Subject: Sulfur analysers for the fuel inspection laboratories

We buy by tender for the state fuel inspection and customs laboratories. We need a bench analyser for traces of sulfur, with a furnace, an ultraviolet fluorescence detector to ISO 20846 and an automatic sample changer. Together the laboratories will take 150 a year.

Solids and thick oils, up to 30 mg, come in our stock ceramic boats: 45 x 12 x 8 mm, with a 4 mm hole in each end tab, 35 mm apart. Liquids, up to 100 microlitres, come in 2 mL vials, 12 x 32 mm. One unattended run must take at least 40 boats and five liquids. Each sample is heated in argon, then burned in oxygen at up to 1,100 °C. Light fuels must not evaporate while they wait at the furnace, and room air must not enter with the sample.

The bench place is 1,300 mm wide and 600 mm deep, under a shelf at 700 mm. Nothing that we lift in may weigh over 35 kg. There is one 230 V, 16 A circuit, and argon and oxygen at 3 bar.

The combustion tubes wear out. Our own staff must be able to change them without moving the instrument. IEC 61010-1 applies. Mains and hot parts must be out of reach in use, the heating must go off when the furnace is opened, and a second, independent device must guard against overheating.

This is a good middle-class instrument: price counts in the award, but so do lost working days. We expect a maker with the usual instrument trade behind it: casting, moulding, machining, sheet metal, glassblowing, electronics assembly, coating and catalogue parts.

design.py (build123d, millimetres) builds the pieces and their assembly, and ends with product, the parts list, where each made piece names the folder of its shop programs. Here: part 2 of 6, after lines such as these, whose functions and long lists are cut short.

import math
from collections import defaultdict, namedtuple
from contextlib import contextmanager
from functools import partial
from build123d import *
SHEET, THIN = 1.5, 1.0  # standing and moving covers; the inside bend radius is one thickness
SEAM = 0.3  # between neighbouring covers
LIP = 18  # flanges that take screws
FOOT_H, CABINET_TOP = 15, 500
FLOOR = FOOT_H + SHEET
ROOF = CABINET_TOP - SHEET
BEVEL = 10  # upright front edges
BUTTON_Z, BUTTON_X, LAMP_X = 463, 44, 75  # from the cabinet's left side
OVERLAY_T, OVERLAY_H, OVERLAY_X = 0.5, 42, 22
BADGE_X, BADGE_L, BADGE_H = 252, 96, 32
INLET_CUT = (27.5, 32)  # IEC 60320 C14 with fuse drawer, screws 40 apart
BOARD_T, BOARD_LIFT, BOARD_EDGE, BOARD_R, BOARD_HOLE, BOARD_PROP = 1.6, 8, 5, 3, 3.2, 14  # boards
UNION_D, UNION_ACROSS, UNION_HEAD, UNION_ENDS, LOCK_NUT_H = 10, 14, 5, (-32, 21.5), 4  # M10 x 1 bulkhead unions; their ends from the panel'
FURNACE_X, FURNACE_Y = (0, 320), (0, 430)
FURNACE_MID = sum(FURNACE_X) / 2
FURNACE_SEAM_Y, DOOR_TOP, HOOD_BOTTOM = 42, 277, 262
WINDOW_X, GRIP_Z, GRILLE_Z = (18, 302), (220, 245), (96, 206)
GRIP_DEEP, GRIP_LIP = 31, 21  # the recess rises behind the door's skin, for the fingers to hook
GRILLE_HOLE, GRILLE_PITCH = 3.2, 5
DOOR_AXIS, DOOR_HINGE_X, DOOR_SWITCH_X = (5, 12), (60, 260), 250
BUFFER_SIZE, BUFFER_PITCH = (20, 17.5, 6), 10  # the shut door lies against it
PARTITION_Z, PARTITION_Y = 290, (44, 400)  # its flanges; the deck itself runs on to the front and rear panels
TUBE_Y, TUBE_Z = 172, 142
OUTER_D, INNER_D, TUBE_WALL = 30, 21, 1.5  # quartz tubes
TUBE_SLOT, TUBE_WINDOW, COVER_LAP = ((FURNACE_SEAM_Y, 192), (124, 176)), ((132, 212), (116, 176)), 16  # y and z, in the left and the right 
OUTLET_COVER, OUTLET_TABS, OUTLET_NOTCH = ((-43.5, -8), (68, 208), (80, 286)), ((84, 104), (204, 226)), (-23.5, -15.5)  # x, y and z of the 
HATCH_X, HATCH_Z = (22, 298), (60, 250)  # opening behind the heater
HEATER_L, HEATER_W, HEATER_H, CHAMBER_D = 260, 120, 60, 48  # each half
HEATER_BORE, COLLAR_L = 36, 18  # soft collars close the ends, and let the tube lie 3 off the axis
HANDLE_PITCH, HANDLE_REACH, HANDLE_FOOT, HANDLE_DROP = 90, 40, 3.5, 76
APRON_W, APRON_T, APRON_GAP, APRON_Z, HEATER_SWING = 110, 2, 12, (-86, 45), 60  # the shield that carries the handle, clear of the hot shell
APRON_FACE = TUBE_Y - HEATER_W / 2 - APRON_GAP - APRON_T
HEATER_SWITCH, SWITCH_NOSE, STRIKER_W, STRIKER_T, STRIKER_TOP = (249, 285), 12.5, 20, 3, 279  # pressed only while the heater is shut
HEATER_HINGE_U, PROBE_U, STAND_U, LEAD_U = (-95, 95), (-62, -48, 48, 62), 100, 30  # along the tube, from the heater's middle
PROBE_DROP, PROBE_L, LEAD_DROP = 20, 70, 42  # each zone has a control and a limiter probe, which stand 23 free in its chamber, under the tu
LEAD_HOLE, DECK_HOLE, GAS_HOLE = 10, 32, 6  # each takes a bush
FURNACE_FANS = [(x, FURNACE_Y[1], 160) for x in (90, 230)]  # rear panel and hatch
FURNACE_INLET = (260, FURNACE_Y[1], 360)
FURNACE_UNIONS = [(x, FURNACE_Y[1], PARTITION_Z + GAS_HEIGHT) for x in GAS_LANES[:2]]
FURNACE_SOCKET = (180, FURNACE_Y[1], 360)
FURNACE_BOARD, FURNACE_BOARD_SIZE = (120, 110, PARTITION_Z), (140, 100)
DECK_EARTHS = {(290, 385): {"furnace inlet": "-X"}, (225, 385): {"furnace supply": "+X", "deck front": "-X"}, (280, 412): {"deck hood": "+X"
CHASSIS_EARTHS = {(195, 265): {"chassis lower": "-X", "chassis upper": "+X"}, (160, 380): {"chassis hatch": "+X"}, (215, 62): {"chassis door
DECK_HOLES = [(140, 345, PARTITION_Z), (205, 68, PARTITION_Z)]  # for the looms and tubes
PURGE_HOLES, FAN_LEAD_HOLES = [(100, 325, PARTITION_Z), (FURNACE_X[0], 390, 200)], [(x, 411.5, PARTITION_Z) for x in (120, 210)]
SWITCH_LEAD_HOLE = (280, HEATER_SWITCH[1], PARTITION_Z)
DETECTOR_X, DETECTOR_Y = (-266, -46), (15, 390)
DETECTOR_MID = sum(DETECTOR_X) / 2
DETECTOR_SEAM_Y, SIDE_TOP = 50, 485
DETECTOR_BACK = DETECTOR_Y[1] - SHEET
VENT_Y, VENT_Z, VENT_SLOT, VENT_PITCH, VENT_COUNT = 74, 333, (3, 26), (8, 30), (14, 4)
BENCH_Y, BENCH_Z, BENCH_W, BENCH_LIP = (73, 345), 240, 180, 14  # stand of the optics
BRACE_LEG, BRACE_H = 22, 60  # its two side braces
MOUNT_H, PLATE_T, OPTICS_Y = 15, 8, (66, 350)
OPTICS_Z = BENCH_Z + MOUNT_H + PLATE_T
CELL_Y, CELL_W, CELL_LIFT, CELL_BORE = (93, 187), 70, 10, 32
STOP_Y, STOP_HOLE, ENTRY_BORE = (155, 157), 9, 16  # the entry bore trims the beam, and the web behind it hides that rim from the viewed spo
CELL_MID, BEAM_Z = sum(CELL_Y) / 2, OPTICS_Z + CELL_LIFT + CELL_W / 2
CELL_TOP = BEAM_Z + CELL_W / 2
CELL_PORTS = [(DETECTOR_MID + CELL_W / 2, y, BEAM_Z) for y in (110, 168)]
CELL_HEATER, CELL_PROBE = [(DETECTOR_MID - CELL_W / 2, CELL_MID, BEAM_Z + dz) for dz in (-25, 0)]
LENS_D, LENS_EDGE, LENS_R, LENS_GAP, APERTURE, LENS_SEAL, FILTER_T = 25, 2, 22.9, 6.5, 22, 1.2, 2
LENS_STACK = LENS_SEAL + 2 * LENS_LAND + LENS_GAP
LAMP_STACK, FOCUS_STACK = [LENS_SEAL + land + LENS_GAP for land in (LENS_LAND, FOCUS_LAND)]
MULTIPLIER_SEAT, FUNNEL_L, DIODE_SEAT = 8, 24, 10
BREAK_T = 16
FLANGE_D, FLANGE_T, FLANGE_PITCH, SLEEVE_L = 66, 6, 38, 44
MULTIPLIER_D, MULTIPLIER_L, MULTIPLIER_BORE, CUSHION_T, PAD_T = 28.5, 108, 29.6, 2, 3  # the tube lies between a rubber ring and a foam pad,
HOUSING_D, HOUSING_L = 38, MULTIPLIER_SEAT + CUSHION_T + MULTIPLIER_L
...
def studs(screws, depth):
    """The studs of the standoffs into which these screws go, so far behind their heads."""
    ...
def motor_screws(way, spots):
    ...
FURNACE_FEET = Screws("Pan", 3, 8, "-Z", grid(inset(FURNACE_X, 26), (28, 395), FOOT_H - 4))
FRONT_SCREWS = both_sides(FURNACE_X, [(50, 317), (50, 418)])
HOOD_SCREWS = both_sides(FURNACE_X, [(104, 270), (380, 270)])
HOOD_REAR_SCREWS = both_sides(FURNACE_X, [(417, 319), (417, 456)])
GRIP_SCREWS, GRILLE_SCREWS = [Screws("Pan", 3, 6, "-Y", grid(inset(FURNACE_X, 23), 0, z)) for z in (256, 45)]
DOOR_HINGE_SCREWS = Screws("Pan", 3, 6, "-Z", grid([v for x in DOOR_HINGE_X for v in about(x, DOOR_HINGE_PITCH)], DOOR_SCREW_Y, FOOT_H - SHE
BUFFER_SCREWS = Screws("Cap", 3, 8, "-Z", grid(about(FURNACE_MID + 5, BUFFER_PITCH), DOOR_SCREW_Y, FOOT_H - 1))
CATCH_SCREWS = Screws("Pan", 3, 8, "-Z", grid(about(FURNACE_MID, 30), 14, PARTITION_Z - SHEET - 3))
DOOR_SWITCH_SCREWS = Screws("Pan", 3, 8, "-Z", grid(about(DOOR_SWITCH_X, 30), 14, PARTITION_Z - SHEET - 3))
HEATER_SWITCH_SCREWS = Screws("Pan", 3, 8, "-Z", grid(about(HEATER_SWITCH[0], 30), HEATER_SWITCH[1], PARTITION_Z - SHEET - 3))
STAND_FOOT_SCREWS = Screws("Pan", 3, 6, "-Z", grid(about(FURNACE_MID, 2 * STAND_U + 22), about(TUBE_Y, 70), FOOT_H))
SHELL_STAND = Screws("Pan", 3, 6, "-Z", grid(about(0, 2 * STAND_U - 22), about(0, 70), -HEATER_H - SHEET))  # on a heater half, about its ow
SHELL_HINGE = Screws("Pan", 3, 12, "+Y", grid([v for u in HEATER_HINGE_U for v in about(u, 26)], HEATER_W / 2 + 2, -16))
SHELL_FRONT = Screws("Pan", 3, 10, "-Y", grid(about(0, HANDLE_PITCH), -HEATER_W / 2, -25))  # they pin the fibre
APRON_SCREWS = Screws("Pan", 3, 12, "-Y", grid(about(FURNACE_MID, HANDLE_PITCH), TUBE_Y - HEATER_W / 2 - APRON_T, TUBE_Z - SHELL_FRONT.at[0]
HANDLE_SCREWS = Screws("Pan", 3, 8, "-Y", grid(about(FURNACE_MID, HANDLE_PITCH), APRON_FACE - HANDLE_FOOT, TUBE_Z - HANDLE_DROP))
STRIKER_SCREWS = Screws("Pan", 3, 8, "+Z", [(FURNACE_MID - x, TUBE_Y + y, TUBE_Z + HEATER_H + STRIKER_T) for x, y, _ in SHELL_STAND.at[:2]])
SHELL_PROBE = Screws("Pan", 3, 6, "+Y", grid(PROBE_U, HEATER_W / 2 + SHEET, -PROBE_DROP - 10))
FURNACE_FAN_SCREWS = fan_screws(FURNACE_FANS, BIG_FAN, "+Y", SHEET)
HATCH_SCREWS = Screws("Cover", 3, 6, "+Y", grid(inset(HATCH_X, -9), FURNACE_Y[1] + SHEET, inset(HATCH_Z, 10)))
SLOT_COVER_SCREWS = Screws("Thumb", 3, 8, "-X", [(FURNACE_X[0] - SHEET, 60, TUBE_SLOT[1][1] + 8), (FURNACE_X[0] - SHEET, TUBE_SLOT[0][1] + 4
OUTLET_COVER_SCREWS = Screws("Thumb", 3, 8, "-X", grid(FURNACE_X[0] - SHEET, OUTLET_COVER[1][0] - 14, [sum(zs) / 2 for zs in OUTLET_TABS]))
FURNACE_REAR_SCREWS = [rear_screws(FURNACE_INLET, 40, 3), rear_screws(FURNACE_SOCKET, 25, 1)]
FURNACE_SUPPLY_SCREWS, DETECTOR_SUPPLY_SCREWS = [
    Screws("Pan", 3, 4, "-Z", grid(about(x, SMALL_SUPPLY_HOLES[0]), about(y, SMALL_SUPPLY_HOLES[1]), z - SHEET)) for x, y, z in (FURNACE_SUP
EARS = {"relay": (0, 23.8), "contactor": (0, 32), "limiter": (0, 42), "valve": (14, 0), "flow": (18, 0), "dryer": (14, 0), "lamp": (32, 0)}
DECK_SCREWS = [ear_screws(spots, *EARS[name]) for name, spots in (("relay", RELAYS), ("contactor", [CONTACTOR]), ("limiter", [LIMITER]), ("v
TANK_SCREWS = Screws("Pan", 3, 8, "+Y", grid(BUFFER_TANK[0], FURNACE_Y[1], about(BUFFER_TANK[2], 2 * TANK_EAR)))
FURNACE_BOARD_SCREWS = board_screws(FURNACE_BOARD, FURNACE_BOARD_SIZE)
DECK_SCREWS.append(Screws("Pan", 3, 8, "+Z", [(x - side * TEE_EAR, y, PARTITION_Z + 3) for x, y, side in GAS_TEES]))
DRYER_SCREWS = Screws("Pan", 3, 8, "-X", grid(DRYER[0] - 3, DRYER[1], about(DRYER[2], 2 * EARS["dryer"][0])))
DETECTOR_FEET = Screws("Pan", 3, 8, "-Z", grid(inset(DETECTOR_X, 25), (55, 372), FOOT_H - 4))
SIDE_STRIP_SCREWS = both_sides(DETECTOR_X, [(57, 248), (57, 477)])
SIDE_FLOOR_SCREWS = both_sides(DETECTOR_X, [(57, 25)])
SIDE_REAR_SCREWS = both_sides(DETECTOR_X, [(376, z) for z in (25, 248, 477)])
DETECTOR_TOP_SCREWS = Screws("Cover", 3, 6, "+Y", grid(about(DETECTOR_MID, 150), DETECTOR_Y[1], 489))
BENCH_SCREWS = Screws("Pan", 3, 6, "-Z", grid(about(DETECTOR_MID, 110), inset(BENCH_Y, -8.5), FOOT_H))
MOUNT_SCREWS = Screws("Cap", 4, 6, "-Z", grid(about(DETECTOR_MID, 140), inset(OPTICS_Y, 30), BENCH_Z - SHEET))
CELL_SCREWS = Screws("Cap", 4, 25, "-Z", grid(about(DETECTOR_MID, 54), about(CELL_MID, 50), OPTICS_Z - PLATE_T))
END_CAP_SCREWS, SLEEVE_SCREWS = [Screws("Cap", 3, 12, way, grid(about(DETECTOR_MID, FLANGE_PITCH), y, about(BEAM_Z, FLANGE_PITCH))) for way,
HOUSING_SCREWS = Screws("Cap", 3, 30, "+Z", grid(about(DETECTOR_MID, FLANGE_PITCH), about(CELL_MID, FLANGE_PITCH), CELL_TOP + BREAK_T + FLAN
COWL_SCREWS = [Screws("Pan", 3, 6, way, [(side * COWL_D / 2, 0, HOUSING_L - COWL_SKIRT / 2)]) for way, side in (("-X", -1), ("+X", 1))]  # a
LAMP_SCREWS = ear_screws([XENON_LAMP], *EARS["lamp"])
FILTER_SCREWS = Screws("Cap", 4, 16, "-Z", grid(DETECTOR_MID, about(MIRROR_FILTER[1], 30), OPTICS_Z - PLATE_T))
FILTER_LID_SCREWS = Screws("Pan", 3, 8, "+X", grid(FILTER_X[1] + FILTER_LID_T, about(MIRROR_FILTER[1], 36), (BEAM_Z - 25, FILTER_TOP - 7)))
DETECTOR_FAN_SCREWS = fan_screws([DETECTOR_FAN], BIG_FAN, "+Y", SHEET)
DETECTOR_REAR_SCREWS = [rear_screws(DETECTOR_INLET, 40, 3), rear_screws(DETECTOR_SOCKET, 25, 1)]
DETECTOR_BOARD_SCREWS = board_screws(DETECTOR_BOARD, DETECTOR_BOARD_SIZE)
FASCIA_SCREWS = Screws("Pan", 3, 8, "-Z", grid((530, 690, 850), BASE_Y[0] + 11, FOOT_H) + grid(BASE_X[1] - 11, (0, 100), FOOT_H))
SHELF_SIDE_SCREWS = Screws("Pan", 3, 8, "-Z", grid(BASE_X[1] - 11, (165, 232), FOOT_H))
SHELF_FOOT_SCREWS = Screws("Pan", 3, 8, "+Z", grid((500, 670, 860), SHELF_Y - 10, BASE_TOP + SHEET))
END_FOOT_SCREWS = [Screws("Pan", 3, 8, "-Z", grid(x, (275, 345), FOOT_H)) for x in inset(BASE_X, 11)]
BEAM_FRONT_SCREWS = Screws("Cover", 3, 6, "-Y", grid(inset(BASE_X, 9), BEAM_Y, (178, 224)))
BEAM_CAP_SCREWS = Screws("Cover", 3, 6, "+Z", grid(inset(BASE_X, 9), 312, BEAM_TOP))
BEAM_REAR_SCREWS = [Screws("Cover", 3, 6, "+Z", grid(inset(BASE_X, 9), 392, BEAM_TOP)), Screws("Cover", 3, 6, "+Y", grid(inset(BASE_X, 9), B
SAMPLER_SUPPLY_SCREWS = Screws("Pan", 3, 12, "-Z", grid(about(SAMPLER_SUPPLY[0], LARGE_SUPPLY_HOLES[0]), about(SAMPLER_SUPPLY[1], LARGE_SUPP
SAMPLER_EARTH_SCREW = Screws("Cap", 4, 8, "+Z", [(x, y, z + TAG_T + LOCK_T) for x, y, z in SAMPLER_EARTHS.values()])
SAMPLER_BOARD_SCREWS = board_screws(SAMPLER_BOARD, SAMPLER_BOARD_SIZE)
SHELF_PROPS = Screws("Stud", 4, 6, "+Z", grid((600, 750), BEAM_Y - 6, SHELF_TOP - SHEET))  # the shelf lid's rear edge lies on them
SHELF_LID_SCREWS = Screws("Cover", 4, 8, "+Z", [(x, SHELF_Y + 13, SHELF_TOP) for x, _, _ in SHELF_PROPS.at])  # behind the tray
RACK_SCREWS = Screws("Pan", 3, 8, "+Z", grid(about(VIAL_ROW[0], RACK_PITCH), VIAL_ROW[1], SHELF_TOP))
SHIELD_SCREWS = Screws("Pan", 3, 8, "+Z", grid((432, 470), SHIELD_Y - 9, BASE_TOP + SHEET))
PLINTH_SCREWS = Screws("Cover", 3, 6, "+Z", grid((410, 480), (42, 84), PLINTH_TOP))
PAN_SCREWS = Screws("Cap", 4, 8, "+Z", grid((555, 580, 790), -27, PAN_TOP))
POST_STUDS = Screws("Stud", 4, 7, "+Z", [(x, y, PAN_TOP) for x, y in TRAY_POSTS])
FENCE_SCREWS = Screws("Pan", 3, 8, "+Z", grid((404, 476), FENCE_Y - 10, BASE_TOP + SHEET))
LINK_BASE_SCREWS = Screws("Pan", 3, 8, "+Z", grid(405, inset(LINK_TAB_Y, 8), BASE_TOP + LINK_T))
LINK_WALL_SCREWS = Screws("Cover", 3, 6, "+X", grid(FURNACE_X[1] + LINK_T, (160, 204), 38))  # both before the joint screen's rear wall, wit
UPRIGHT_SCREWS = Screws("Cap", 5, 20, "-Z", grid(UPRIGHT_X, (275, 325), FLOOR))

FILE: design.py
KEEPER_SCREWS = [Screws(kind, 3, length, "-Y", [(x, SLIDER_Y[0] - SHEET, z)]) for kind, length, x, z in (("Pan", 8, 417, 386), ("Pan", 6, 434.5, 387), ("Thumb", 8, 424.5, 380))]
GUIDE_ROD_ENDS = Screws("Stud", 3, 6, "+Z", [(x, y, GRIPPER_Z[1]) for x, y in GUIDE_RODS])
GUIDE_STOP_STUD = Screws("Stud", 3, 6, "+Z", [((GUIDE_RODS[0][0] + GUIDE_RODS[1][0]) / 2, GUIDE_RODS[0][1], GRIPPER_Z[1])])
SOLENOID_SCREWS = Screws("Cap", 2, 20, "-Z", grid(TOOL_X, about(SOLENOID_Y, 10), GRIPPER_Z[0]))
NEEDLE_FOOT_SCREWS = Screws("Cap", 2, 20, "+Z", grid((416.5, 421.5), TOOL_Y, GRIPPER_Z[1]))

SINK_SCREWS = Screws("Cap", 4, 16, "+Z", grid(about(LOAD_X, 60), inset(SINK_Y, 6), SINK_Z[1]))
COOLER_SCREWS = Screws("Cap", 3, 20, "-Z", grid(about(LOAD_X, 50), about(TUBE_Y, 28), SINK_Z[0]))  # through four spacers, which carry the inlet
PURGE_VALVE_SCREWS = ear_screws(PURGE_VALVES, *EARS["valve"][::-1])
TUBE_GLAND_SCREWS, GUIDE_GLAND_SCREWS = [Screws(kind, 3, 8, way, [(x, TUBE_Y + k * GLAND_PITCH / 2, TUBE_Z - k * GLAND_PITCH / 2) for k in (-1, 1)])
                                         for kind, way, x in zip(("Cap", "Thumb"), ("-X", "+X"), inset(INLET_X, -GLAND_PLATE_T))]
VANE_SCREW = Screws("Cap", 2, 6, "-X", [(LID_SHAFT_X[0] - SHEET, *LID_AXIS)])
LID_SENSOR_SCREW = Screws("Pan", 3, 8, "+Y", [(LID_SHAFT_X[0] - SHEET / 2, INLET_Y[1] + 2, LID_AXIS[1] - 9)])
LID_SCREWS = [Screws("Cap", 3, 8, way, grid(x, about(TUBE_Y, LID_W - 10), INLET_Z[1] + LID_T / 2)) for way, x in zip(("-X", "+X"), inset(LID_X, -LINK_W))]
TRACK_SCREWS = Screws("Cap", 4, 16, "-Z", grid((580, 700, 840), sum(TRACK_Y) / 2, FLOOR))
LID_BRACKET_SCREWS = Screws("Cap", 3, 12, "-X", grid(TRACK_X[0] - LID_BRACKET_T, sum(TRACK_Y) / 2, (94, 123)))
LID_MOTOR_SCREWS = Screws("Cap", 3, 10, "-X", grid(TRACK_X[0] - LID_BRACKET_T, about(LID_AXIS[0], 15.6), about(LID_AXIS[1], 15.6)))
BOAT_RAIL_SCREWS = Screws("Cap", 3, 10, "-Y", grid(row(BOAT_RAIL_X, RAIL_12.pitch), TRACK_Y[0] - RAIL_12.height + RAIL_12.sink, BOAT_RAIL_Z))
BOAT_MOTOR_SCREWS = motor_screws("-Y", grid(about(BOAT_PULLEYS[0], NEMA_17.pitch), TRACK_Y[0], about(BOAT_BELT_Z, NEMA_17.pitch)))
BOAT_STOPS = Screws("Stud", 3, 5, "-Y", grid([PUSHER_X + end + k * (RAIL_12.block_l + STOP_D) / 2 for end, k in zip(BOAT_RANGE, (-1, 1))], TRACK_Y[0], BOAT_RAIL_Z + 10))
BOAT_FLAG_X = PUSHER_X - 8
BOAT_HOME_SCREW = Screws("Pan", 3, 8, "-Y", [(BOAT_FLAG_X + 9, TRACK_Y[0] - 2, BOAT_FLAG_Z)])
PUSHER_SCREWS = Screws("Cap", 3, 8, "-Y", grid(about(PUSHER_X, RAIL_12.holes[0]), PUSHER_Y[1] - 5, about(BOAT_RAIL_Z, RAIL_12.holes[1])))
BOAT_CLAMP_SCREWS = Screws("Tapping", 2.9, 16, "-Y", grid(about(PUSHER_X, CLAMP_PITCH), PUSHER_Y[0], BOAT_BELT_Z))
YOKE_SCREWS = Screws("Cap", 3, 10, "+Z", grid(about(YOKE_X, 14), sum(PUSHER_Y) / 2, PUSHER_TOP + 4.5))
REST_SCREWS = Screws("Tapping", 2.9, 16, "+Y", grid(inset(REST_X, 5), TRACK_Y[1], TRACK_TOP - 6))


# ================================================================ features
CUT = Mode.SUBTRACT
PLANES = {"X": Plane.YZ, "Y": Plane.XZ, "Z": Plane.XY}  # outlines are (y, z), (x, z) and (x, y)
UP = (Align.CENTER, Align.CENTER, Align.MIN)


def facing(point, way, x_dir=None):
    """A place whose z axis points that way."""
    x_dir = x_dir or ("+Y" if "X" in way else "+X")
    return Location(Plane(tuple(point), WAYS[x_dir], WAYS[way]))


def block(xs, ys, zs, mode=Mode.ADD):
    with Locations((min(xs), min(ys), min(zs))):
        Box(*(max(span) - min(span) for span in (xs, ys, zs)), align=Align.MIN, mode=mode)


def rods(points, way, d, length, mode=Mode.ADD):
    """Cylinders that start at the points and run that way."""
    with Locations(*[facing(p, way) for p in points]):
        Cylinder(d / 2, length, align=UP, mode=mode)


def push(axis, sketch, span, mode=Mode.ADD):
    """Extrudes a sketch along the axis from one end of the span to the other."""
    way = Vector(WAYS["+" + axis])
    extrude(Pos(way * min(span)) * (PLANES[axis] * sketch), amount=max(span) - min(span), dir=way, mode=mode)


def outline(corners):
    """A polygon; a third number rounds that corner."""
    with BuildSketch(mode=Mode.PRIVATE) as shape:
        Polygon(*[c[:2] for c in corners], align=None)
        for u, v, radius in [c for c in corners if len(c) > 2 and c[2]]:
            fillet(shape.vertices().sort_by_distance((u, v, 0))[0], radius)
    return shape.sketch


def prism(axis, corners, span, mode=Mode.ADD):
    push(axis, outline(corners), span, mode)


def rounded(size, radius, centres=((0, 0),)):
    """Rounded rectangles, or slots where the radius is half their width."""
    with BuildSketch(mode=Mode.PRIVATE) as shape:
        with Locations(*centres):
            if 2 * radius >= min(size):
                SlotOverall(max(size), min(size), rotation=90 * (size[1] > size[0]))
            else:
                RectangleRounded(*size, radius)
    return shape.sketch


def panes(axis, centres, size, radius, span, mode=CUT):
    push(axis, rounded(size, radius, centres), span, mode)


def notch(axis, spec, span):
    """spec: the middle, size and corner radius of a pocket."""
    centre, size, radius = spec
    panes(axis, [centre], size, radius, span)


def pane(axis, us, vs, radius, span, mode=CUT):
    panes(axis, [(sum(us) / 2, sum(vs) / 2)], (max(us) - min(us), max(vs) - min(vs)), radius, span, mode)


def fold(axis, line, span, t=SHEET):
    """Folded sheet. The line runs on the outside of its first bend; a third number is that bend's inside radius."""
    points = [Vector(*p[:2]) for p in line]
    ways = [(b - a).normalized() for a, b in zip(points, points[1:])]
    turns = [math.copysign(1, a.cross(b).Z) for a, b in zip(ways, ways[1:])]
    inward = [Vector(-w.Y, w.X) * turns[0] for w in ways]
    offsets = [inward[0], *((a + b) / (1 + a.dot(b)) for a, b in zip(inward, inward[1:])), inward[-1]]
    radii = [(p[2] if len(p) > 2 else t, turn == turns[0]) for p, turn in zip(line[1:], turns)]
    near = [0, *(r + t * outside for r, outside in radii), 0]
    far = [0, *(r + t * (not outside) for r, outside in radii), 0]
    back = [(p.X + n.X * t, p.Y + n.Y * t, r) for p, n, r in zip(points, offsets, far)]
    prism(axis, [(p.X, p.Y, r) for p, r in zip(points, near)] + back[::-1], span)


def flange(axis, line, span, t=SHEET):
    """A flange on part of an edge, with a relief at each end."""
    (u, v), reach = line[1][:2], 2.6 * t
    prism(axis, [(u - reach, v - reach), (u + reach, v - reach), (u + reach, v + reach), (u - reach, v + reach)], inset(span, -t), CUT)
    fold(axis, line, span, t)


def folded_box(xs, ys, floor, rim, t):
    """An open box from one blank; the long walls overlap the short ones at the corners."""
    walls = (floor + math.copysign(2.6 * t, rim - floor), rim)
    fold("X", [(ys[0], rim), (ys[0], floor), (ys[1], floor), (ys[1], rim)], inset(xs, 2 * t), t)
    fold("Y", [(xs[0], rim), (xs[0], floor), (xs[1], floor), (xs[1], rim)], inset(ys, 2 * t), t)
    for end, way in ((0, 1), (1, -1)):
        block(xs, (ys[end], ys[end] + way * t), walls)
        block((xs[end], xs[end] + way * t), inset(ys, t + 0.2), walls)


def turned(profile, mode=Mode.ADD):
    """Revolves (radius, z) corners about z."""
    revolve(Plane.XZ * outline(profile), Axis.Z, mode=mode)


def hexagon(across, span, seat=Location()):
    with BuildSketch(mode=Mode.PRIVATE) as shape:
        RegularPolygon(across / 2, 6, major_radius=False)
    extrude(seat * Pos(0, 0, min(span)) * shape.sketch, amount=max(span) - min(span))


def opposite(way):
    return {"+": "-", "-": "+"}[way[0]] + way[1]


def clear(*patterns):
    for s in patterns:
        rods(s.at, opposite(s.way), CLEARANCE[round(s.d * 2) / 2], s.length, CUT)


def sunk(s, d):
    """Clearance holes with counterbores for the heads."""
    clear(s)
    rods(s.at, s.way, d, 8, CUT)


def tap(*patterns, beyond=6):
    """Threads right through a sheet or plate."""
    for s in patterns:
        rods(s.at, opposite(s.way), s.d, s.length + beyond, CUT)


def clinch(*patterns):
    """Holes for self-clinching nuts."""
    for s in patterns:
        rods(s.at, opposite(s.way), CLINCH_HOLE, s.length + 2, CUT)


def tap_blind(*patterns):
    """Blind threads, with the core hole drilled deeper."""
    for s in patterns:
        rods(s.at, opposite(s.way), s.d, s.length + 2 * PITCH[s.d], CUT)
        rods(s.at, opposite(s.way), s.d - PITCH[s.d], s.length + 4 * PITCH[s.d], CUT)


def ports(points, way, depth):
    """M5 gas ports, whose core hole runs on into the passage."""
    rods(points, way, 5, 5.5, CUT)
    rods(points, way, 4.2, depth, CUT)


def rear_fittings(span, inlet, socket, screws, unions=()):
    """Cut-outs for an IEC 60320 C14 inlet, a 9-pin D-sub socket and gas unions."""
    panes("Y", [inlet[::2]], INLET_CUT, 2, span)
    panes("Y", [socket[::2]], (19.5, 11.5), 2, span)
    clinch(screws[0])
    tap(screws[1])  # the socket leaves no room for a nut; three pitches bear ten times a plug's pull
    if unions:
        rods([(x, span[0], z) for x, _, z in unions], "+Y", UNION_D + 0.2, SHEET, CUT)


def fan_slots(span, fans):
    for x, _, z in fans:
        for k in range(-5, 6):
            panes("Y", [(x, z + 10 * k)], (round(2 * math.sqrt(56**2 - (10 * k) ** 2)), 6), 3, span)


def earth_holes(earths, z):
    rods([(x, y, z) for x, y in earths], "-Z", 4, SHEET, CUT)


def dowel_holes(*patterns):
    """Reamed, and 2 deeper than the pin."""
    for s in patterns:
        rods(s.at, opposite(s.way), s.d, s.length + 2, CUT)


def belt_seats(axis, motor, idler, span):
    """The pilot bore of a NEMA 17 motor, and the slot in which the idler sets the belt's tension."""
    with BuildSketch(mode=Mode.PRIVATE) as shape:
        with Locations(motor):
            Circle(PILOT_D / 2 + 0.15)
        with Locations(idler):
            SlotOverall(11, 5.8)
    push(axis, shape.sketch, span, CUT)


def bevelled_front(xs, front, seam, zs):
    fold("Z", [(xs[0], seam), (xs[0], front + BEVEL, 3), (xs[0] + BEVEL, front, 3), (xs[1] - BEVEL, front, 3), (xs[1], front + BEVEL, 3), (xs[1], seam)], zs)


def bevelled_roof(xs, front, seam):
    """The part of a top cover that reaches forward over the front panel."""
    left, right = inset(xs, 2.6 * SHEET)
    prism("Z", [(xs[0], seam - SHEET), (xs[0], front + BEVEL, 4.5), (xs[0] + BEVEL, front, 4.5), (xs[1] - BEVEL, front, 4.5), (xs[1], front + BEVEL, 4.5), (xs[1], seam - SHEET),
                (right, seam - SHEET), (right, seam + 5), (left, seam + 5), (left, seam - SHEET)], (ROOF, CABINET_TOP))


def panel_holes(left, front):
    rods([(left + BUTTON_X, front, BUTTON_Z)], "+Y", 22.2, 3, CUT)
    rods([(left + LAMP_X, front, BUTTON_Z)], "+Y", 3.1, 3, CUT)


# ================================================================ furnace
def make_furnace_chassis():
    (x0, x1), top = FURNACE_X, HOOD_BOTTOM - SEAM
    with BuildPart() as chassis:
        fold("Y", [(x0, top), (x0, FOOT_H), (x1, FOOT_H), (x1, top)], (FURNACE_SEAM_Y + SEAM, FURNACE_Y[1]))
        block(inset(FURNACE_X, BEVEL + 2), (DOOR_AXIS[0] + 4, FURNACE_SEAM_Y + 5), (FOOT_H, FLOOR))
        pane("X", *TUBE_WINDOW, 6, (x1 - SHEET, x1))
        pane("X", (TUBE_SLOT[0][0] - 10, TUBE_SLOT[0][1]), TUBE_SLOT[1], 6, (x0, x0 + SHEET))
        rods(GAS_HOLES, "-X", GAS_HOLE, SHEET, CUT)
        rods(PURGE_HOLES[1:], "+X", GAS_HOLE, SHEET, CUT)
        clinch(FURNACE_FEET, DOOR_HINGE_SCREWS, LINK_WALL_SCREWS, SLOT_COVER_SCREWS, OUTLET_COVER_SCREWS, DRYER_SCREWS)
        clear(STAND_FOOT_SCREWS, BUFFER_SCREWS)
        earth_holes(CHASSIS_EARTHS, FLOOR)
    return chassis.part


def make_door_buffer():
    width, depth, height = BUFFER_SIZE
    with BuildPart() as buffer:
        pane("Z", about(BUFFER_SCREWS.at[0][0] + BUFFER_PITCH / 2, width), (SHEET, SHEET + depth), 2, (FLOOR, FLOOR + height), Mode.ADD)
        tap(BUFFER_SCREWS)
    return buffer.part


def make_slot_cover():
    """Shuts the left wall's slot round the tube's outlet."""
    ((front, rear), zs), span = TUBE_SLOT, (FURNACE_X[0] - SHEET, FURNACE_X[0])
    with BuildPart() as cover:
        pane("X", (front + 1, rear + COVER_LAP), inset(zs, -COVER_LAP), 4, span, Mode.ADD)
        rods([(span[0], TUBE_Y, TUBE_Z)], "+X", STUB_D + 8, SHEET, CUT)
        clear(SLOT_COVER_SCREWS)
    return cover.part


def make_outlet_cover():
    """Keeps hands from the outlet elbow, and comes out to the front; slotted above and below for the air."""
    xs, (front, rear), (low, top) = OUTLET_COVER
    wall = FURNACE_X[0]
    with BuildPart() as cover:
        fold("X", [(rear, top), (front, top), (front, low), (rear, low)], xs)
        for zs in OUTLET_TABS:
            fold("Z", [(xs[1] - 12, front + SHEET), (wall, front + SHEET), (wall, front - 22)], zs)
        panes("Z", [(sum(xs) / 2, y) for y in row(inset((front, rear), 5), LOUVRE_PITCH)], (26, LOUVRE_H), LOUVRE_H / 2, (low, top))
        clear(OUTLET_COVER_SCREWS)
    return cover.part


def make_outlet_back():
    """Shuts the outlet cover behind; the gas tube leaves through its notch."""
    (left, _), (_, front), (low, top) = OUTLET_COVER
    wall, step_z, span = FURNACE_X[0], HOOD_BOTTOM - 3, (front + 1, front + 1 + SHEET)
    with BuildPart() as back:
        prism("Y", [(left, low), (wall, low), (wall, step_z), (wall - 3, step_z), (wall - 3, top), (left, top)], span)
        block(OUTLET_NOTCH, span, (top - 12, top), CUT)
    return back.part


def make_partition():
    """Shuts the mains deck off from the room behind the door; no gap or slot is wider than 4."""
    (x0, x1), (left, right), deck = inset(FURNACE_X, SHEET), inset(FURNACE_X, SHEET + 4), (PARTITION_Z - SHEET, PARTITION_Z)
    front, rear = FURNACE_Y[0] + 2 * SHEET, FURNACE_Y[1] - SHEET - 1
    with BuildPart() as partition:
        fold("Y", [(x0, PARTITION_Z - 45), (x0, PARTITION_Z), (x1, PARTITION_Z), (x1, PARTITION_Z - 45)], PARTITION_Y)
        prism("Z", [(left, rear), (left, front + 6), (left + 6, front), (right - 6, front), (right, front + 6), (right, rear)], deck)
        panes("Z", [(x, 26) for x in range(20, 121, 10)], (4, 26), 2, deck)
        clinch(*HOOD_SCREWS, CATCH_SCREWS, DOOR_SWITCH_SCREWS, HEATER_SWITCH_SCREWS, *DECK_SCREWS, studs(FURNACE_BOARD_SCREWS, BOARD_LIFT + BOARD_T))
        clear(FURNACE_SUPPLY_SCREWS)
        earth_holes(DECK_EARTHS, PARTITION_Z)
        rods(DECK_HOLES, "-Z", DECK_HOLE, SHEET, CUT)
        rods([PURGE_HOLES[0], *FAN_LEAD_HOLES, SWITCH_LEAD_HOLE], "-Z", GAS_HOLE, SHEET, CUT)
    return partition.part


def make_furnace_rear():
    (x0, x1), rear = inset(FURNACE_X, SHEET), FURNACE_Y[1]
    with BuildPart() as panel:
        fold("Z", [(x0, rear - 24), (x0, rear), (x1, rear), (x1, rear - 24)], (FLOOR + 2, ROOF - 2))
        clinch(*HOOD_REAR_SCREWS, HATCH_SCREWS)
        clear(TANK_SCREWS)
        pane("Y", HATCH_X, HATCH_Z, 6, (rear - SHEET, rear))
        rear_fittings((rear - SHEET, rear), FURNACE_INLET, FURNACE_SOCKET, FURNACE_REAR_SCREWS, FURNACE_UNIONS)
        panes("Y", [(x, 450) for x in range(40, 281, 12)], (5, 40), 2.5, (rear - SHEET, rear))
    return panel.part

def make_rear_hatch():
    """Carries the fans; behind it lie the probes and the heater's leads."""
    span = (FURNACE_Y[1], FURNACE_Y[1] + SHEET)
    with BuildPart() as hatch:
        pane("Y", inset(HATCH_X, -COVER_LAP), inset(HATCH_Z, -COVER_LAP / 2), 4, span, Mode.ADD)
        fan_slots(span, FURNACE_FANS)
        clear(FURNACE_FAN_SCREWS, HATCH_SCREWS)
    return hatch.part


def make_hood():
    x0, x1 = FURNACE_X
    with BuildPart() as hood:
        fold("Y", [(x0, HOOD_BOTTOM), (x0, CABINET_TOP), (x1, CABINET_TOP), (x1, HOOD_BOTTOM)], (FURNACE_SEAM_Y + SEAM, FURNACE_Y[1]))
        bevelled_roof(FURNACE_X, FURNACE_Y[0], FURNACE_SEAM_Y)
        clear(*FRONT_SCREWS, *HOOD_SCREWS, *HOOD_REAR_SCREWS)
    return hood.part


def make_furnace_front():
    with BuildPart() as front:
        bevelled_front(FURNACE_X, FURNACE_Y[0], FURNACE_SEAM_Y, (DOOR_TOP + 0.5, ROOF - SEAM))
        panel_holes(FURNACE_X[0], FURNACE_Y[0])
    return front.part


def make_furnace_strip():
    """Spot welded inside the upper front; takes the hood's screws."""
    with BuildPart() as strip:
        pane("X", (20, 60), (PARTITION_Z + 6, ROOF - 10), 3, (SHEET, 2 * SHEET), Mode.ADD)
        clinch(FRONT_SCREWS[0])
    return strip.part


def make_door():
    top = DOOR_TOP - 0.5
    with BuildPart() as door:
        bevelled_front(FURNACE_X, FURNACE_Y[0], FURNACE_SEAM_Y, (FOOT_H, top))
        prism("X", [(BEVEL + 6, top), (FURNACE_SEAM_Y, top), (FURNACE_SEAM_Y, top - 2.2)], FURNACE_X, CUT)  # swings under the upper front
        for zs in (GRIP_Z, GRILLE_Z):
            pane("Y", WINDOW_X, zs, 1.5, (0, SHEET))
        clear(GRIP_SCREWS, GRILLE_SCREWS)
    return door.part


def grille_holes():
    """Middles (x, z) of the perforation: upright columns, every other one shifted by half a pitch."""
    step = GRILLE_PITCH * math.sin(math.radians(60))
    columns, rows = int((WINDOW_X[1] - WINDOW_X[0]) / step) // 6 * 6 + 6, int((GRILLE_Z[1] - GRILLE_Z[0]) / GRILLE_PITCH)
    return [(FURNACE_MID + (i - (columns - 1) / 2) * step, sum(GRILLE_Z) / 2 + (j - rows / 2 + 0.25 + i % 2 / 2) * GRILLE_PITCH) for i in range(columns) for j in range(rows)]


def make_grille():
    xs, zs = inset(FURNACE_X, BEVEL + 3), (36, GRILLE_Z[1] + 5)
    rim = Wire.make_polygon([(xs[0], zs[0]), (xs[1], zs[0]), (xs[1], zs[1]), (xs[0], zs[1])])
    holes = [(GRILLE_HOLE, x, z) for x, z in grille_holes()] + [(CLINCH_HOLE, x, z) for x, _, z in GRILLE_SCREWS.at]
    with BuildPart() as grille:
        extrude(Plane.XZ.offset(-SHEET) * Face(rim, [Wire.make_circle(d / 2, Plane((x, z, 0))) for d, x, z in holes]), amount=SHEET, dir=(0, 1, 0), clean=False)
    return grille.part


def make_grip():
    """The blue finger recess; its lower lip holds the grille's top edge."""
    low, high = GRIP_Z
    with BuildPart() as grip:
        fold("X", [(SHEET, high + 2), (SHEET, high + GRIP_LIP), (GRIP_DEEP, high + GRIP_LIP), (GRIP_DEEP, high), (3 * SHEET, low - 2), (3 * SHEET, GRILLE_Z[1] + 1.5)], inset(FURNACE_X, BEVEL + 3))
        clinch(GRIP_SCREWS)
    return grip.part


def overlay(length, holes):
    with BuildPart() as film:
        pane("Y", (0, length), about(0, OVERLAY_H), OVERLAY_H / 2, (-OVERLAY_T, 0), Mode.ADD)
        for x, z, d in holes:
            rods([(x, 0, z)], "-Y", d, OVERLAY_T, CUT)
    return film.part


def make_furnace_overlay():
    return overlay(170, [(BUTTON_X - OVERLAY_X, 0, 28.6), (LAMP_X - OVERLAY_X, 0, 4)])


def make_badge():
    with BuildPart() as badge:
        panes("Y", [(BADGE_X, BUTTON_Z - 1)], (BADGE_L, BADGE_H), BADGE_H / 2, (-SHEET, 0), Mode.ADD)
    return badge.part


def make_heater_shell():
    """One half, about the tube's axis, as the lower one lies."""
    with BuildPart() as shell:
        folded_box(about(0, HEATER_L), about(0, HEATER_W), -HEATER_H, -0.5, SHEET)
        rods([(-HEATER_L, 0, 0)], "+X", HEATER_BORE + 2, 2 * HEATER_L, CUT)
        clinch(SHELL_STAND, SHELL_HINGE, SHELL_FRONT, SHELL_PROBE)
        rods(grid(PROBE_U, HEATER_W / 2, -PROBE_DROP), "-Y", 3.4, SHEET, CUT)
        rods(grid(about(0, 2 * LEAD_U), HEATER_W / 2, -LEAD_DROP), "-Y", LEAD_HOLE, SHEET, CUT)
    return shell.part


def make_heater_half():
    """Vacuum-formed ceramic fibre with two zones of embedded coil."""
    inside = HEATER_W / 2 - SHEET
    with BuildPart() as half:
        block(about(0, HEATER_L - 2 * SHEET - 0.4), about(0, 2 * inside - 0.4), (SHEET - HEATER_H, 0))
        chamfer(half.faces().sort_by(Axis.Z)[0].edges(), 2)
        rods([(-HEATER_L, 0, 0)], "+X", HEATER_BORE, 2 * HEATER_L, CUT)
        rods([(-110, 0, 0), (5, 0, 0)], "+X", CHAMBER_D, 105, CUT)
        for s in (SHELL_STAND, SHELL_HINGE, SHELL_FRONT, SHELL_PROBE):
            rods(s.at, opposite(s.way), 3.1, s.length + 1, CUT)
        rods(SHELL_STAND.at, "+Z", 7, 2 * SHEET + 1.7, CUT)  # pared away for the shell's nuts
        for x, y, z in SHELL_HINGE.at + SHELL_FRONT.at + SHELL_PROBE.at:
            block(about(x, 7), about(math.copysign(inside, y), 3.4), (-HEATER_H, z + 3.5), CUT)
        rods(grid(PROBE_U, inside, -PROBE_DROP), "-Y", 3.4, inside, CUT)
    return half.part


def make_tube_collar():
    """A strip of fibre blanket, laid in the heater's bore."""
    with BuildPart() as collar:
        rods([(-COLLAR_L / 2, 0, 0)], "+X", HEATER_BORE - 0.1, COLLAR_L)
        rods([(-COLLAR_L / 2, 0, 0)], "+X", OUTER_D + 0.2, COLLAR_L, CUT)
        block(about(0, COLLAR_L), about(0, HEATER_BORE), (0, HEATER_BORE), CUT)
    return collar.part


def make_heater_stand():
    top = TUBE_Z - HEATER_H
    with BuildPart() as stand:
        fold("Y", [(STAND_U + 20, FLOOR), (STAND_U - SHEET / 2, FLOOR), (STAND_U - SHEET / 2, top - SHEET), (STAND_U - 20, top - SHEET)], about(0, 100))
        rods(grid(STAND_U + 11, about(0, 70), FLOOR), "+Z", CLINCH_HOLE, SHEET, CUT)
        rods(grid(STAND_U - 11, about(0, 70), top), "-Z", CLEARANCE[3], SHEET, CUT)
    return stand.part


def make_heater_shield():
    """Hangs from the upper half's front. It keeps the hand from both shells, and the handle low."""
    shell, (low, top) = TUBE_Y - HEATER_W / 2, APRON_Z
    line = [(shell, top), (shell, APRON_GAP / 2), (shell - APRON_GAP, -APRON_GAP / 2), (shell - APRON_GAP, low)]
    with BuildPart() as shield:
        fold("X", [(y, TUBE_Z + z) for y, z in line], about(FURNACE_MID, APRON_W), APRON_T)
        clear(APRON_SCREWS)
        clinch(HANDLE_SCREWS)
    return shield.part


def make_heater_handle():
    """A phenolic bow on the shield."""
    posts = [(x, APRON_FACE, z) for x, _, z in HANDLE_SCREWS.at]
    with BuildPart() as handle:
        rods(posts, "-Y", 12, HANDLE_REACH)
        rods([(posts[0][0], APRON_FACE - HANDLE_REACH + 5.5, posts[0][2])], "+X", 10, HANDLE_PITCH)
        clear(HANDLE_SCREWS)
        rods(HANDLE_SCREWS.at, "-Y", 6.4, HANDLE_REACH, CUT)
    return handle.part


def make_striker():
    """On the upper half's top; it swings back off the heater switch as soon as the half is lifted."""
    seat, back = TUBE_Z + HEATER_H, HEATER_SWITCH[1] + SWITCH_NOSE + STRIKER_T
    with BuildPart() as striker:
        fold("X", [(STRIKER_SCREWS.at[0][1] - 10, seat), (back, seat), (back, STRIKER_TOP)], about(HEATER_SWITCH[0], STRIKER_W), STRIKER_T)
        clear(STRIKER_SCREWS)
    return striker.part


# ================================================================ detector
def make_detector_floor():
    x0, x1 = inset(DETECTOR_X, SHEET)
    with BuildPart() as floor:
        fold("Y", [(x0, FOOT_H + 20), (x0, FOOT_H), (x1, FOOT_H), (x1, FOOT_H + 20)], (DETECTOR_Y[0] + 15, DETECTOR_BACK - 26))
        fold("X", [(DETECTOR_BACK - 40, FOOT_H), (DETECTOR_BACK - SHEET, FOOT_H), (DETECTOR_BACK - SHEET, FOOT_H + 20)], inset(DETECTOR_X, 7))
        clinch(DETECTOR_FEET, *SIDE_FLOOR_SCREWS, studs(DETECTOR_BOARD_SCREWS, BOARD_LIFT + BOARD_T))
        clear(DETECTOR_SUPPLY_SCREWS, BENCH_SCREWS)
        earth_holes(DETECTOR_EARTHS, FLOOR)
    return floor.part


def make_detector_rear():
    (x0, x1), rear = inset(DETECTOR_X, SHEET), DETECTOR_BACK
    with BuildPart() as panel:
        fold("Z", [(x0, rear - 24), (x0, rear), (x1, rear), (x1, rear - 24)], (FOOT_H, ROOF - 2))
        clinch(*SIDE_REAR_SCREWS, DETECTOR_TOP_SCREWS)
        clear(DETECTOR_FAN_SCREWS)
        rear_fittings((rear - SHEET, rear), DETECTOR_INLET, DETECTOR_SOCKET, DETECTOR_REAR_SCREWS, DETECTOR_UNIONS)
        fan_slots((rear - SHEET, rear), [DETECTOR_FAN])
    return panel.part


def make_detector_front():
    with BuildPart() as front:
        bevelled_front(DETECTOR_X, DETECTOR_Y[0], DETECTOR_SEAM_Y, (FOOT_H, ROOF))
        panel_holes(DETECTOR_X[0], DETECTOR_Y[0])
    return front.part


def make_detector_top():
    (x0, x1), rear, low = DETECTOR_X, DETECTOR_Y[1], SIDE_TOP + SEAM
    with BuildPart() as top:
        fold("Y", [(x0, low), (x0, CABINET_TOP), (x1, CABINET_TOP), (x1, low)], (DETECTOR_SEAM_Y + SEAM, rear - 2 * SHEET))
        fold("X", [(rear - 20, CABINET_TOP), (rear, CABINET_TOP), (rear, CABINET_TOP - LIP)], inset(DETECTOR_X, 2 * SHEET))
        bevelled_roof(DETECTOR_X, DETECTOR_Y[0], DETECTOR_SEAM_Y)
        clear(DETECTOR_TOP_SCREWS)
    return top.part


def make_detector_strip():
    """Spot welded inside the front; takes the side panel's screws."""
    with BuildPart() as strip:
        pane("X", (32, 66), (FOOT_H + 23, ROOF - 6), 3, (DETECTOR_X[0] + SHEET, DETECTOR_X[0] + 2 * SHEET), Mode.ADD)
        clinch(SIDE_STRIP_SCREWS[0])
    return strip.part


def make_detector_side():
    span = (DETECTOR_X[0], DETECTOR_X[0] + SHEET)
    with BuildPart() as side:
        block(span, (DETECTOR_SEAM_Y + SEAM, DETECTOR_Y[1]), (FOOT_H, SIDE_TOP))
        vents = [(VENT_Y + i * VENT_PITCH[0], VENT_Z + j * VENT_PITCH[1]) for i in range(VENT_COUNT[0]) for j in range(VENT_COUNT[1])]
        panes("X", vents, VENT_SLOT, VENT_SLOT[0] / 2, span)
        clear(SIDE_STRIP_SCREWS[0], SIDE_FLOOR_SCREWS[0], SIDE_REAR_SCREWS[0])
    return side.part


def make_detector_overlay():
    return overlay(DETECTOR_X[1] - DETECTOR_X[0] - 2 * OVERLAY_X, [(BUTTON_X - OVERLAY_X, 0, 28.6), (LAMP_X - OVERLAY_X, 0, 4)])


def make_optics_stand():
    y0, y1 = BENCH_Y
    with BuildPart() as stand:
        fold("X", [(y0 - BENCH_LIP, FLOOR), (y0 + SHEET, FLOOR), (y0 + SHEET, BENCH_Z - SHEET), (y1 - SHEET, BENCH_Z - SHEET), (y1 - SHEET, FLOOR), (y1 + BENCH_LIP, FLOOR)], about(DETECTOR_MID, BENCH_W))
        pane("Y", about(DETECTOR_MID, BENCH_W - 24), (FLOOR + 14, 120), 8, (y0 - 1, y1 + 1))  # looms and tubes
        clear(MOUNT_SCREWS)
        clinch(BENCH_SCREWS)
    return stand.part


def make_optics_brace():
    """One is welded to each side of the stand; drawn as the left one lies."""
    span = (DETECTOR_MID - BENCH_W / 2 - SHEET, DETECTOR_MID - BENCH_W / 2)
    with BuildPart() as brace:
        pane("X", BENCH_Y, (FLOOR, BENCH_Z), 3, span, Mode.ADD)
        pane("X", inset(BENCH_Y, BRACE_LEG), (FLOOR - 10, BENCH_Z - BRACE_H), 8, span)
    return brace.part


def make_optical_plate():
    with BuildPart() as plate:
        pane("Z", about(DETECTOR_MID, BENCH_W - 10), OPTICS_Y, 6, (OPTICS_Z - PLATE_T, OPTICS_Z), Mode.ADD)
        clear(CELL_SCREWS, FILTER_SCREWS)
        tap(LAMP_SCREWS)
        tap(MOUNT_SCREWS, beyond=MOUNT_H + PLATE_T)
    return plate.part


def make_cell():
    front, top = (DETECTOR_MID, CELL_Y[0], BEAM_Z), (DETECTOR_MID, CELL_MID, CELL_TOP)
    with BuildPart() as cell:
        block(about(DETECTOR_MID, CELL_W), CELL_Y, about(BEAM_Z, CELL_W))
        for d, depth in ((STOP_HOLE, STOP_Y[1] - CELL_Y[0]), (CELL_BORE, STOP_Y[0] - CELL_Y[0]), (38, 1.6)):
            rods([front], "+Y", d, depth, CUT)
        rods([(DETECTOR_MID, CELL_Y[1], BEAM_Z)], "-Y", ENTRY_BORE, CELL_Y[1] - STOP_Y[1], CUT)
        for d, depth in ((APERTURE, CELL_W / 2), (LENS_D + 0.2, LENS_STACK + FILTER_T)):
            rods([top], "-Z", d, depth, CUT)
        ports(CELL_PORTS, "-X", CELL_W / 2 - 6)
        rods([CELL_HEATER], "+X", 6.05, 52, CUT)
        tap_blind(CELL_SCREWS, END_CAP_SCREWS, SLEEVE_SCREWS, HOUSING_SCREWS, Screws("Stud", 3, 6, "-X", [CELL_PROBE]))
    return cell.part


def mirror_way():
    """Corners (y, z) of the roof-shaped passage, on whose four slopes the mirrors lie."""
    y, half, back = MIRROR_FILTER[1], FILTER_L / 2 - FILTER_WALL, MIRROR_SIZE[2] / math.cos(math.radians(45))
    ridge, roof = BEAM_Z + MIRROR_SPAN / 2 - back, BEAM_Z + MIRROR_SPAN / 2 + MIRROR_RISE + back
    return [(y, ridge), (y + half, ridge - half, 3.1), (y + half, roof - half, 3.1), (y, roof, 3.1), (y - half, roof - half, 3.1), (y - half, ridge - half, 3.1)]


def mirror_seats():
    """The middle of each mirror's face, which looks along its z."""
    return [Pos(DETECTOR_MID, MIRROR_FILTER[1] + side * MIRROR_SPAN / 2, BEAM_Z + MIRROR_RISE * upper) * Rot(180 * upper - 45 * side, 0, 0) for upper in (0, 1) for side in (1, -1)]


def make_filter_housing():
    """Only what all four mirrors reflect reaches the cell: between the two bores, the ridge and the lower mirrors' black glass stop the lamp's straight light."""
    ends = about(MIRROR_FILTER[1], FILTER_L)
    with BuildPart() as housing:
        block(FILTER_X, ends, (OPTICS_Z, FILTER_TOP))
        prism("X", mirror_way(), (FILTER_FLOOR, FILTER_X[1]), CUT)
        for y, way in zip(ends, ("+Y", "-Y")):
            rods([(DETECTOR_MID, y, BEAM_Z)], way, FILTER_BORE, FILTER_WALL + 1, CUT)
        tap_blind(FILTER_SCREWS, FILTER_LID_SCREWS)
    return housing.part


def make_filter_lid():
    with BuildPart() as lid:
        pane("X", about(MIRROR_FILTER[1], FILTER_L - 0.5), (BEAM_Z - 32, FILTER_TOP), 2, (FILTER_X[1], FILTER_X[1] + FILTER_LID_T), Mode.ADD)
        clear(FILTER_LID_SCREWS)
    return lid.part


def flange_holes(depth=FLANGE_T):
    rods(grid(about(0, FLANGE_PITCH), about(0, FLANGE_PITCH), 0), "+Z", CLEARANCE[3], depth, CUT)


def optical_barrel(outside, length):
    """The outside of a flanged barrel, from the face that seats on the cell."""
    r = FLANGE_D / 2
    return [(r - 0.5, 0), (r, 0.5), (r, FLANGE_T - 0.5), (r - 0.5, FLANGE_T), (outside / 2, FLANGE_T), (outside / 2, length - 0.5), (outside / 2 - 0.5, length)]


def barrel_profiles():
    """Outside and inside of each barrel, both from the flange on."""
    seat, hole, tube = LENS_D / 2 + 0.1, APERTURE / 2, MULTIPLIER_BORE / 2
    return {"Lens sleeve": (optical_barrel(36, SLEEVE_L), [(seat + 0.4, 0), (seat, 0.4), (seat, FOCUS_STACK), (hole, FOCUS_STACK), (hole, SLEEVE_L)]),
            "Multiplier housing": (optical_barrel(HOUSING_D, HOUSING_L), [(hole, 0), (hole, MULTIPLIER_SEAT), (tube, MULTIPLIER_SEAT), (tube, HOUSING_L - 0.5), (tube + 0.5, HOUSING_L)]),
            "End cap": (optical_barrel(30, FUNNEL_L), [(14, 0), (4.6, DIODE_SEAT), (4.6, FUNNEL_L)])}


def barrel(name):
    outside, inside = barrel_profiles()[name]
    turned(outside + inside[::-1])
    flange_holes()


def make_lens_sleeve():
    with BuildPart() as sleeve:
        barrel("Lens sleeve")
    return sleeve.part


def make_multiplier_spacer():
    """The thermal break between the cell and the photomultiplier's housing; it also holds the band filter down."""
    with BuildPart() as spacer:
        turned([(APERTURE / 2, 0), (FLANGE_D / 2, 0), (FLANGE_D / 2, BREAK_T), (APERTURE / 2, BREAK_T)])
        flange_holes(BREAK_T)
    return spacer.part


def make_multiplier_housing():
    with BuildPart() as housing:
        barrel("Multiplier housing")
        tap(*COWL_SCREWS, beyond=3)
    return housing.part


def cowl_profiles():
    """Outside and inside of the housing's cap, both from its mouth on."""
    r, bore, mouth, ceiling = COWL_D / 2, HOUSING_D / 2 + 0.1, HOUSING_L - COWL_SKIRT, HOUSING_L + PAD_T - 1
    return [(r - 0.5, mouth), (r, mouth + 0.5), (r, ceiling + COWL_T)], [(bore + 0.5, mouth), (bore, mouth + 0.5), (bore, ceiling), (COWL_HOLE / 2, ceiling), (COWL_HOLE / 2, ceiling + COWL_T)]


def make_multiplier_cap():
    """About the housing's seat. It presses the foam pad on the tube and on the housing's rim, and shuts the light out."""
    outside, inside = cowl_profiles()
    with BuildPart() as cap:
        turned(outside + inside[::-1])
        clear(*COWL_SCREWS)
    return cap.part


def make_end_cap():
    """Light funnel, with the reference diode at its tip."""
    with BuildPart() as cap:
        barrel("End cap")
    return cap.part


def make_lens_spacer():
    with BuildPart() as spacer:
        turned([(APERTURE / 2, 0), (LENS_D / 2, 0), (LENS_D / 2, LENS_GAP), (APERTURE / 2, LENS_GAP)])
    return spacer.part


def board(size):
    with BuildPart() as plate:
        pane("Z", about(0, size[0]), about(0, size[1]), BOARD_R, (0, BOARD_T), Mode.ADD)
        rods([(x, y, 0) for x, y in board_holes(size)], "+Z", BOARD_HOLE, BOARD_T, CUT)
    return plate.part


def make_detector_board():
    return board(DETECTOR_BOARD_SIZE)


def make_furnace_board():
    return board(FURNACE_BOARD_SIZE)


def make_motion_board():
    return board(SAMPLER_BOARD_SIZE)


def make_carriage_board():
    return board(CARRIAGE_BOARD.size)


def make_head_board():
    return board(HEAD_BOARD.size)


def make_slide_board():
    return board(SLIDE_BOARD.size)


# ================================================================ changer: base, covers and tray
def make_base_plate():
    (x0, x1), (y0, y1) = inset(BASE_X, BASE_INSET), inset(BASE_Y, BASE_INSET)
    with BuildPart() as plate:
        prism("Z", [(x0, y0, 3), (x1, y0, CORNER_R - BASE_INSET), (x1, y1, 3), (x0, y1, 3)], (FLOOR, BASE_TOP))
        clear(UPRIGHT_SCREWS, TRACK_SCREWS, SAMPLER_SUPPLY_SCREWS)
        tap(FASCIA_SCREWS, SHELF_SIDE_SCREWS, SHELF_FOOT_SCREWS, *END_FOOT_SCREWS, FENCE_SCREWS, SHIELD_SCREWS, LINK_BASE_SCREWS, SAMPLER_EARTH_SCREW, PURGE_VALVE_SCREWS)
        for screws in (SAMPLER_BOARD_SCREWS, SHELF_PROPS, SHELF_LID_SCREWS, PLINTH_SCREWS, PAN_SCREWS, POST_STUDS, SINK_SCREWS):
            tap(studs(screws, screws.at[0][2] - BASE_TOP))
        rods([(x, y, FLOOR) for x, y in SAMPLER_FEET], "+Z", 8, BASE_T, CUT)
    return plate.part


def make_fascia():
    front, right = BASE_Y[0], BASE_X[1]
    with BuildPart() as fascia:
        fold("Z", [(FASCIA_X, front), (right, front, CORNER_R - SHEET), (right, SHELF_Y - SEAM)], (FOOT_H, POST_TOP))
        block((FASCIA_X, POST_X), (front, front + SHEET), (FASCIA_TOP, POST_TOP), CUT)
        flange("X", [(front, FOOT_H + 10), (front, FOOT_H), (front + LIP, FOOT_H)], (FASCIA_X + 15, right - CORNER_R - 14))
        flange("Y", [(right, FOOT_H + 10), (right, FOOT_H), (right - LIP, FOOT_H)], (front + CORNER_R + 14, SHELF_Y - 15))
        clear(FASCIA_SCREWS)
        rods(grid(PANEL_LAMPS, front, PANEL_Z), "+Y", 3.1, SHEET, CUT)
        block(about(ROCKER_X, ROCKER_CUT[0]), (front, front + SHEET), about(PANEL_Z + 3, ROCKER_CUT[1]), CUT)
    return fascia.part


def make_post_cap():
    front, right, rear = BASE_Y[0] + SHEET, BASE_X[1] - SHEET, SHELF_Y - SEAM
    with BuildPart() as cap:
        fold("Y", [(POST_X, FASCIA_TOP), (POST_X, POST_TOP), (POST_X + 10, POST_TOP)], (front, rear))
        prism("Z", [(POST_X + 5, front), (right, front, CORNER_R - SHEET), (right, rear), (POST_X + 5, rear)], (POST_TOP - SHEET, POST_TOP))
    return cap.part


def make_fascia_overlay():
    span = (BASE_Y[0] - OVERLAY_T, BASE_Y[0])
    with BuildPart() as film:
        pane("Y", FASCIA_OVERLAY_X, about(FASCIA_OVERLAY_Z, OVERLAY_H + 2), OVERLAY_H / 2 + 1, span, Mode.ADD)
        rods(grid(PANEL_LAMPS, span[0], PANEL_Z), "+Y", 4, OVERLAY_T, CUT)
        panes("Y", [(ROCKER_X, PANEL_Z + 3)], (21.6, 15.6), 0.5, span)
    return film.part


def make_plinth():
    (left, right), front = (BASE_X[0], FASCIA_X - SEAM), BASE_Y[0]
    with BuildPart() as plinth:
        fold("X", [(front, FOOT_H), (front, PLINTH_TOP), (PLINTH_REAR, PLINTH_TOP)], (left + 2 * SHEET, right))
        fold("Y", [(left, FOOT_H), (left, PLINTH_TOP), (left + 20, PLINTH_TOP)], (front + 2 * SHEET, PLINTH_REAR))
        block((left, right), (front, front + SHEET), (FOOT_H, PLINTH_TOP - 2.6 * SHEET))
        block((left, left + SHEET), (front + SHEET + 0.2, PLINTH_REAR), (FOOT_H, PLINTH_TOP - 2.6 * SHEET))
        clear(PLINTH_SCREWS)
    return plinth.part

def make_shelf_cover():
    """The front and right walls round the boat drive."""
    right, rear, corner, top = BASE_X[1], BEAM_Y - SEAM, BASE_TOP + 10, POST_TOP - SEAM
    front, side = (SHELF_Y, SHELF_Y + SHEET), (right - SHEET, right)
    with BuildPart() as cover:
        fold("Z", [(SHELF_X, SHELF_Y), (right, SHELF_Y), (right, rear)], (corner, top))
        fold("X", [(SHELF_Y - LIP, BASE_TOP), (front[1], BASE_TOP), (front[1], corner)], (SHELF_X, right - 4 * SHEET))
        fold("Y", [(right, corner), (right, FOOT_H), (right - LIP, FOOT_H)], (SHELF_Y + 3 * SHEET, rear))
        block(side, (SHELF_Y, rear), (FOOT_H + 2.6 * SHEET, corner - SHEET))
        block(side, (SHELF_Y + 3 * SHEET, rear), (top, SHELF_TOP - SHEET))
        block(side, (front[1] + 0.2, rear), (top + SHEET, SHELF_TOP - 2.2 * SHEET))
        for xs in LOOM_GATES:
            pane("Y", xs, (BASE_TOP + 12, BASE_TOP + 62), 5, front)
        rods([(MAINS_GATE[0], SHELF_Y, MAINS_GATE[1])], "+Y", MAINS_HOLE, SHEET, CUT)
        clear(SHELF_SIDE_SCREWS, SHELF_FOOT_SCREWS)
        rods(NIPPLES, "-X", 5.2, SHEET, CUT)
    return cover.part


def make_shelf_lid():
    """With it off, the guide tube lifts out with the ladle inside."""
    with BuildPart() as lid:
        fold("X", [(SHELF_Y, POST_TOP), (SHELF_Y, SHELF_TOP), (BEAM_Y - SEAM, SHELF_TOP)], (SHELF_X, BASE_X[1]))
        rods([(x, y, SHELF_TOP) for x, y in VIAL_SEATS], "-Z", VIAL_D + 0.9, SHEET, CUT)
        clear(SHELF_LID_SCREWS, RACK_SCREWS)
    return lid.part


def make_vial_rack():
    """Hangs under the shelf lid, so that the vials' caps lie no higher than the tray."""
    top = SHELF_TOP - SHEET
    with BuildPart() as rack:
        block(*[about(middle, size) for middle, size in zip(VIAL_ROW, RACK_SIZE)], (RACK_BOTTOM, top))
        rods([(x, y, top) for x, y in VIAL_SEATS], "-Z", VIAL_D + 0.4, top - VIAL_FLOOR, CUT)
        tap_blind(RACK_SCREWS)
    return rack.part


def make_inlet_shield():
    """Shuts the gap between the inlet and the beam."""
    wall, roof = SHIELD_Y + SHEET, SHIELD_TOP - SHEET
    with BuildPart() as shield:
        fold("X", [(SHIELD_Y - 15, BASE_TOP), (wall, BASE_TOP), (wall, roof), (BEAM_Y - SEAM, roof)], SHIELD_X)
        block((SHIELD_X[0], SHIELD_X[0] + 12), (SHIELD_Y - 15, wall), (BASE_TOP, BASE_TOP + 15), CUT)  # over the link plate
        clear(SHIELD_SCREWS)
    return shield.part


def beam_end(side):
    """The left (0) or right (1) end wall of the beam, with its five flanges."""
    x, way = BASE_X[side], (1, -1)[side]
    inner, tip, near = x + way * SHEET, x + way * LIP, 2 * SHEET
    (front, rear), top = inset((BEAM_Y, BASE_Y[1]), SHEET), BEAM_TOP - SHEET
    cap, back = inset(CAP_Y, 3.5), (CAP_Y[1] + SLOT_W + 3.5, rear - 4)
    with BuildPart() as end:
        fold("Z", [(tip, front), (x, front), (x, rear), (tip, rear)], (BASE_TOP + 1, BEAM_STEP - 4))
        fold("Y", [(x, BASE_TOP + 10), (x, FOOT_H), (tip, FOOT_H)], inset((front, rear), near + 1))
        block((x, inner), inset((front, rear), near + 1), (BEAM_STEP - 10, BEAM_STEP - SHEET - 0.2))
        for span in (cap, back):
            fold("Y", [(x, BEAM_STEP - 10), (x, top), (tip, top)], span)
        clinch(BEAM_FRONT_SCREWS, BEAM_CAP_SCREWS, *BEAM_REAR_SCREWS)
        clear(END_FOOT_SCREWS[side])
    return end.part


def make_beam_end_left():
    return beam_end(0)


def make_beam_end_right():
    return beam_end(1)
